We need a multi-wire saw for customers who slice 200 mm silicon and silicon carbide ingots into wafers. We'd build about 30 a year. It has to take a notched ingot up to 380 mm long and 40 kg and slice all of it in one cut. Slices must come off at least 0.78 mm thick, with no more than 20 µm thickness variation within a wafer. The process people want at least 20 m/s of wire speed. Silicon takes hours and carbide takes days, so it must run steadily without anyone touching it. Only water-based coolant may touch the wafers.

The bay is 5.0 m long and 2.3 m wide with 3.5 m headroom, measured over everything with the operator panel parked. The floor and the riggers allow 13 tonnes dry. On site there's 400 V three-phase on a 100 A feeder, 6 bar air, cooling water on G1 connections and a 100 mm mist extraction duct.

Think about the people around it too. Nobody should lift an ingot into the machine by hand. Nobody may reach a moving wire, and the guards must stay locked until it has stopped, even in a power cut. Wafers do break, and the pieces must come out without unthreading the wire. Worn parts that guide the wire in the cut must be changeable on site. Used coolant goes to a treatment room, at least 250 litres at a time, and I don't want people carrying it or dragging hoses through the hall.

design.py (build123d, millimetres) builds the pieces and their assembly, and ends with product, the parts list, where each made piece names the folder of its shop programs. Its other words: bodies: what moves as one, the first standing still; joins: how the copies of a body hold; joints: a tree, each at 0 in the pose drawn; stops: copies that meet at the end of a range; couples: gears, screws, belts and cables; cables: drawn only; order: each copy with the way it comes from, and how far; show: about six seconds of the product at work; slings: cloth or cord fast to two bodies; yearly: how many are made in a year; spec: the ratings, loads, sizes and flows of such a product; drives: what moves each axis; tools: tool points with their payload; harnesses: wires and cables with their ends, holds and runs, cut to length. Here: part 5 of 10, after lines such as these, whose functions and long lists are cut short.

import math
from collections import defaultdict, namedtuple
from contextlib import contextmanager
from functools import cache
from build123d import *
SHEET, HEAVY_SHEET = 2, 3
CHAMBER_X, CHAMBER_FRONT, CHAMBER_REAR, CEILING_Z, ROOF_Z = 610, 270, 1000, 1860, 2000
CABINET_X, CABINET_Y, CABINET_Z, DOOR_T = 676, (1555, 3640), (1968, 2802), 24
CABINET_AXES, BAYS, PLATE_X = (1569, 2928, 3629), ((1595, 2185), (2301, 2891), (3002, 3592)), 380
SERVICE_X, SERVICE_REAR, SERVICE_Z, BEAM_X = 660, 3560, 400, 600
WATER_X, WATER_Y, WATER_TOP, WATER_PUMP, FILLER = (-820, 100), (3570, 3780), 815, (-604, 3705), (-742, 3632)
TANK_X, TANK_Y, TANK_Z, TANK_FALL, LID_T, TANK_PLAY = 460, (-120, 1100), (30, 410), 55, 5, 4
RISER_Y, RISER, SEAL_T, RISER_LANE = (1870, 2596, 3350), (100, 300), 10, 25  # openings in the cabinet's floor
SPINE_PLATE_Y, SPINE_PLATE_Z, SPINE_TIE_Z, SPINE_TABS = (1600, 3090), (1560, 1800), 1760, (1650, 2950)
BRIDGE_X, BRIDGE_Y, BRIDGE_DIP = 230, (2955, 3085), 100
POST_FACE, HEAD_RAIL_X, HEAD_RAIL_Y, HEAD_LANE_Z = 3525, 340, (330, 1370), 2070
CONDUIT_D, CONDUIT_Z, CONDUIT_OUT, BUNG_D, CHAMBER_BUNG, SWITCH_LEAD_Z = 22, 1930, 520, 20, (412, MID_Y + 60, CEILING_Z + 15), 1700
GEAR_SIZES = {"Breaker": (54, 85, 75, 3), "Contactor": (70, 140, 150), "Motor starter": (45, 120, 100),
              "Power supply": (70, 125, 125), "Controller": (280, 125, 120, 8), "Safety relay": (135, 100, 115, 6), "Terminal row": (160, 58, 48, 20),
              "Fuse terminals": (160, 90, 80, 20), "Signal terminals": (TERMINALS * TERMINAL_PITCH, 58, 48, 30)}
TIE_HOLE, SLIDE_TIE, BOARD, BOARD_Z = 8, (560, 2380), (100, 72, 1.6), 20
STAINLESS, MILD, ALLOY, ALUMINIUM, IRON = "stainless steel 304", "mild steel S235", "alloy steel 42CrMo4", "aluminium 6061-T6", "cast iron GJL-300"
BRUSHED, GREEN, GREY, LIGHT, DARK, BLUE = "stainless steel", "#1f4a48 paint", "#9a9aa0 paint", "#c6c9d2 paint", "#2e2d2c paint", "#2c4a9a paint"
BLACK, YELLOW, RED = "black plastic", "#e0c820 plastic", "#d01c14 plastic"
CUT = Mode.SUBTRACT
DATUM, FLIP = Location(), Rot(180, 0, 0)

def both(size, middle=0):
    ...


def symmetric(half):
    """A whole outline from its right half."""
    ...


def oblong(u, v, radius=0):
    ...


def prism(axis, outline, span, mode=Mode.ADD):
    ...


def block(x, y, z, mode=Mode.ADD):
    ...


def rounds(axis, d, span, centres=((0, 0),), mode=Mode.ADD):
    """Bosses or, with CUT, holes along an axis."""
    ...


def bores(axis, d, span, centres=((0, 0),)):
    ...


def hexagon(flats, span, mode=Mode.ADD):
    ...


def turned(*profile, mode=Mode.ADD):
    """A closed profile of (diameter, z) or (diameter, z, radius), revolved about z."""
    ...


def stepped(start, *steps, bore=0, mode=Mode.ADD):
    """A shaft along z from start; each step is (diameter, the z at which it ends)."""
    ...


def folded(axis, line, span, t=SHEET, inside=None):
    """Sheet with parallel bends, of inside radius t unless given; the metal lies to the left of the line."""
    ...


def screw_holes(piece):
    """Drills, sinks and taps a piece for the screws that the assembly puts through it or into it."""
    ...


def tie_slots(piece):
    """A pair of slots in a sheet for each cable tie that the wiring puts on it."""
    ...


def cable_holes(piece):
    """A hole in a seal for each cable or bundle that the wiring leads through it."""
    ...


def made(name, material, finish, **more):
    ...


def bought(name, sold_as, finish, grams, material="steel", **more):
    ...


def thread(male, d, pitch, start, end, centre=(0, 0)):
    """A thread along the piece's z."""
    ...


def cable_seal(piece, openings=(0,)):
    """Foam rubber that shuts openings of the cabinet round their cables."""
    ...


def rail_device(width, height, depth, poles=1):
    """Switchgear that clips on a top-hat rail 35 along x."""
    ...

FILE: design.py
@bought("Junction box", "aluminium junction box 150 x 150 x 80, IP66", "#a8a8a8 paint", 1300, "aluminium")
def make_junction_box():
    with BuildPart() as part:
        prism("Z", oblong(both(76), both(76), 8), (0, 62))
        prism("Z", oblong(both(75), both(75), 8), (62, 64))
        prism("Z", oblong(both(76), both(76), 8), (64, 80))
        bores("Z", 14, (76, 80), [(x, y) for x in both(62) for y in both(62)])
        rounds("Z", 9, (76, 79), [(x, y) for x in both(62) for y in both(62)])
        screw_holes("Junction box")
    return part.part


@bought("Trolley plug", "heavy-duty connector 16 B, socket and hood, side entry M25", LIGHT, 650, "aluminium")
def make_trolley_plug():
    with BuildPart() as part:
        prism("Z", oblong(both(22), both(64), 4), (0, 5))
        prism("Z", oblong(both(22), both(50), 6), (5, 105))
        rounds("Y", 32, (50, 88), [(0, 82)])
        screw_holes("Trolley plug")
    return part.part


@bought("Signal plug", "heavy-duty connector 6 B, socket and hood, top entry M20", LIGHT, 350, "aluminium")
def make_signal_plug():
    with BuildPart() as part:
        prism("Z", oblong(both(22), both(44), 4), (0, 5))
        prism("Z", oblong(both(22), both(30), 6), (5, 95))
        bores("Z", 20, (85, 95))
        screw_holes("Signal plug")
    return part.part


@made("Level bracket", STAINLESS, BRUSHED)
def make_level_bracket():
    with BuildPart() as part:
        folded("Z", [(-452, 44), (-452, -95), (-385, -95)], (TANK_Z[1], 515), HEAVY_SHEET)
        prism("X", [(44, TANK_Z[1] + 25), (-20, 515), (44, 515)], both(5, -452), CUT)
        prism("X", oblong((-82, -32), (TANK_Z[1] + 10, 503), 3), both(5, -452), CUT)
        bores("X", 36, both(5, -452), [(0, 443)])
    return part.part


@bought("Level sensor", "level probe 330 long, M22, 24 V", BLACK, 300, "PA6", threads=[thread(True, 22, 1.5, 0, -12)])
def make_level_sensor():
    with BuildPart() as part:
        stepped(-330, (12, -12), (22, 0), (34, 85))
    return part.part


# ---------------------------------------------------------------- electrics
@bought("Fuse terminals", "row of 8 electronic fuses 24 V 2 to 6 A with distribution terminals, rail clip", "grey plastic", 450, "PA6")
def make_fuse_terminals():
    with BuildPart() as part:
        rail_device(*GEAR_SIZES["Fuse terminals"])
    return part.part


@bought("Signal terminals", "row of 120 spring terminals 1.5 mm2 in blocks of four, rail clip", "grey plastic", 420, "PA6")
def make_signal_terminals():
    with BuildPart() as part:
        rail_device(*GEAR_SIZES["Signal terminals"])
    return part.part


@bought("Board carrier", "circuit board carrier 72 wide, 100 long, rail clip", "#3c7a44 plastic", 60, "PA6")
def make_board_carrier():
    with BuildPart() as part:
        half, top = BOARD[1] / 2, BOARD_Z + BOARD[2]
        prism("X", symmetric([(half + 3, 3), (half + 3, BOARD_Z), (half - 1, BOARD_Z), (half - 1, 12)]), both(BOARD[0] / 2))
        prism("X", symmetric([(15, 3), (15, 6.5), (17.5, 6.5), (17.5, 7.5)]), both(BOARD[0] / 2), CUT)
        for e in both(1):  # catches
            for x in both(BOARD[0] / 2 - 8):
                prism("X", [(e * (half + y), z) for y, z in ((0.1, BOARD_Z), (1.6, BOARD_Z), (1.6, top + 2), (0.4, top + 2), (-0.5, top + 0.1), (0.1, top + 0.1))], both(5, x))
    return part.part


@made("Sensor board", "FR4", "green plastic")
def make_sensor_board():
    # Amplifies both force sensors and reads both wire feelers
    with BuildPart() as part:
        block(both(BOARD[0] / 2), both(BOARD[1] / 2), (0, BOARD[2]))
    return part.part


@bought("Supply gland", "snap-in cable gland 50, for cable 22 to 32", "grey plastic", 90, "PA6")
def make_supply_gland():
    with BuildPart() as part:
        turned((28, -8), (49, -8), (51.2, -HEAVY_SHEET - 0.1), (50, -HEAVY_SHEET - 0.1), (50, 0), (60, 0), (60, 8), (54, 8), (54, 42, 8), (28, 42))
        hexagon(56, (14, 30))
        bores("Z", 28, (0, 42))
    return part.part


@bought("Earth stud", "weld stud M10 x 30 with earthing collar and nuts", "copper", 45)
def make_earth_stud():
    with BuildPart() as part:
        stepped(0, (22, 6), (10, 30))
        hexagon(16, (18, 26))
    return part.part


@made("Floor seal", "foam", "black rubber")
def make_floor_seal():
    with BuildPart() as part:
        cable_seal("Floor seal", RISER_Y)
    return part.part


@made("Low hood seal", "foam", "black rubber")
def make_low_hood_seal():
    with BuildPart() as part:
        cable_seal("Low hood seal")
    return part.part


@made("High hood seal", "foam", "black rubber")
def make_high_hood_seal():
    with BuildPart() as part:
        cable_seal("High hood seal")
    return part.part


@made("Cable bung", "rubber EPDM", "black rubber")
def make_cable_bung():
    with BuildPart() as part:
        rounds("Z", BUNG_D - 0.06, (0, SEAL_T))  # with room for the glue
        cable_holes("Cable bung")
    return part.part


@made("Cable spine", "galvanised steel DX51D", "zinc steel")
def make_cable_spine():
    # Hangs in the winder frame; the motors' cables are tied to both its sides
    with BuildPart() as part:
        folded("Y", [(HEAVY_SHEET / 2, SPINE_PLATE_Z[0]), (HEAVY_SHEET / 2, CEILING_Z - HEAVY_SHEET), (45, CEILING_Z - HEAVY_SHEET)], SPINE_PLATE_Y, HEAVY_SHEET)
        prism("X", oblong((SPINE_TABS[0] + 50, SPINE_TABS[1] - 140), (SPINE_PLATE_Z[1], CABINET_Z[0]), 10), both(50), CUT)
        tie_slots("Cable spine")
        screw_holes("Cable spine")
    return part.part


@made("Cable bridge", MILD, LIGHT)
def make_cable_bridge():
    # Lies on the upper rails, and carries the wires that cross the cabinet
    with BuildPart() as part:
        half = [(BRIDGE_X - BRIDGE_DIP, -BRIDGE_DIP), (BRIDGE_X, 0), (PLATE_X - 8, 0)]
        folded("Y", [*[(-x, z) for x, z in reversed(half)], *half], BRIDGE_Y, HEAVY_SHEET)
        tie_slots("Cable bridge")
    return part.part


@made("Cable post", STAINLESS, BRUSHED)
def make_cable_post():
    # Stands on the water tank's front, inside the service unit
    with BuildPart() as part:
        folded("Z", [(-60, WATER_Y[0]), (-60, POST_FACE), (60, POST_FACE), (60, WATER_Y[0])], (620, 1880))
        prism("X", oblong((SERVICE_REAR - 10, WATER_Y[1]), (WATER_TOP - 15, CABINET_Z[0]), 5), both(70), CUT)
        tie_slots("Cable post")
    return part.part


@made("Head cable rail", "galvanised steel DX51D", "zinc steel")
def make_head_cable_rail():
    # Stands on the head frame's roof beside the feed slide
    with BuildPart() as part:
        folded("Y", [(-35, 0), (0, 0), (0, 135)], both((HEAD_RAIL_Y[1] - HEAD_RAIL_Y[0]) / 2), HEAVY_SHEET)
        tie_slots("Head cable rail")
        screw_holes("Head cable rail")
    return part.part


@bought("Docking receptacle", "blind-mate socket, 7 power and 3 signal contacts, 400 V 16 A, IP67 when mated", BLACK, 500, "PA6-GF30")
def make_docking_receptacle():
    with BuildPart() as part:
        stepped(-50, (99.8, 0), (116, 6), (72, 45))
        turned((0, 10), (56.4, 10), (56.4, 37), (66, 45), (0, 45), mode=CUT)
    return part.part


@bought("Docking connector", "blind-mate plug, 7 power and 3 signal contacts, 400 V 16 A, floating snap-in mount", BLACK, 350, "PA6-GF30")
def make_docking_connector():
    with BuildPart() as part:
        turned((0, -25), (48, -25), (51.2, -5.1), (50, -5.1), (50, 0), (68, 0), (68, 6), (56, 6), (56, 92, -3), (0, 92))
    return part.part


@made("Feeler pad", "acetal (POM)", "white plastic")
def make_feeler_pad():
    # Insulates the wire feeler from the liner
    with BuildPart() as part:
        prism("Z", oblong((-22, 2), both(60), 2), (0, SHEET))
        screw_holes("Feeler pad")
    return part.part


# ================================================================ assembly, step by step
PLACES, BODY, GEAR, ORDER = defaultdict(list), {}, {}, []  # GEAR: the cabinet's plates and drives, by side
JOINS, JOINTS, STOPS, COUPLES, DRIVES, CABLES, HARNESSES = [], [], [], [], [], [], []
BENCHES = [(ORDER, "frame")]  # the steps being written, and the body that their copies belong to


def way_in(place, moves):
    """Moves lead from the place outward: a number along the place's own z, or a vector."""
    path = [Plane(place).z_dir * move if isinstance(move, (int, float)) else Vector(move) for move in moves]
    if len(path) == 1:
        return {"from": list(path[0].normalized()), "travel": path[0].length}
    return {"path": [list(move) for move in path]} if path else {}


def new_copy(piece, place, body=None):
    PLACES[piece].append(place)
    name = f"{piece}-{len(PLACES[piece])}"
    BODY[name] = body or BENCHES[-1][1]
    return name


def put(piece, place=DATUM, *moves, body=None, **more):
    """One copy goes in. Words such as weld=other or press=other join it to what is there."""
    name = new_copy(piece, place, body)
    step = {"in_place": more.pop("in_place")} if "in_place" in more else way_in(place, moves)
    BENCHES[-1][0].append({"put": [name], **step})
    for kind, others in more.items():
        JOINS.extend([name, other, kind] for other in ([others] if isinstance(others, str) else others))
    return name


def put_unit(parts, place, *moves):
    """The parts of a bought unit go in together; each is (piece, body) or (piece, body, its place in the unit)."""
    names = [new_copy(piece, place * (inside[0] if inside else DATUM), body) for piece, body, *inside in parts]
    BENCHES[-1][0].append({"put": names, **way_in(place, moves)})
    return names


@contextmanager
def group(name, place, *moves, body=None):
    """What is built aside and then goes in as one."""
    BENCHES.append(([], body or BENCHES[-1][1]))
    yield
    steps, _ = BENCHES.pop()
    BENCHES[-1][0].extend([{"group": name, "steps": steps}, {"put": ["@" + name], **way_in(place, moves)}])


def placed(copy):
    piece, _, number = copy.rpartition("-")
    return piece, PLACES[piece][int(number) - 1]


def threaded(copy):
    """The threads of a mineral casting are in its inserts."""
    return copy.replace("-", " inserts-") if copy in (BASE, HEAD, SPINE) else copy
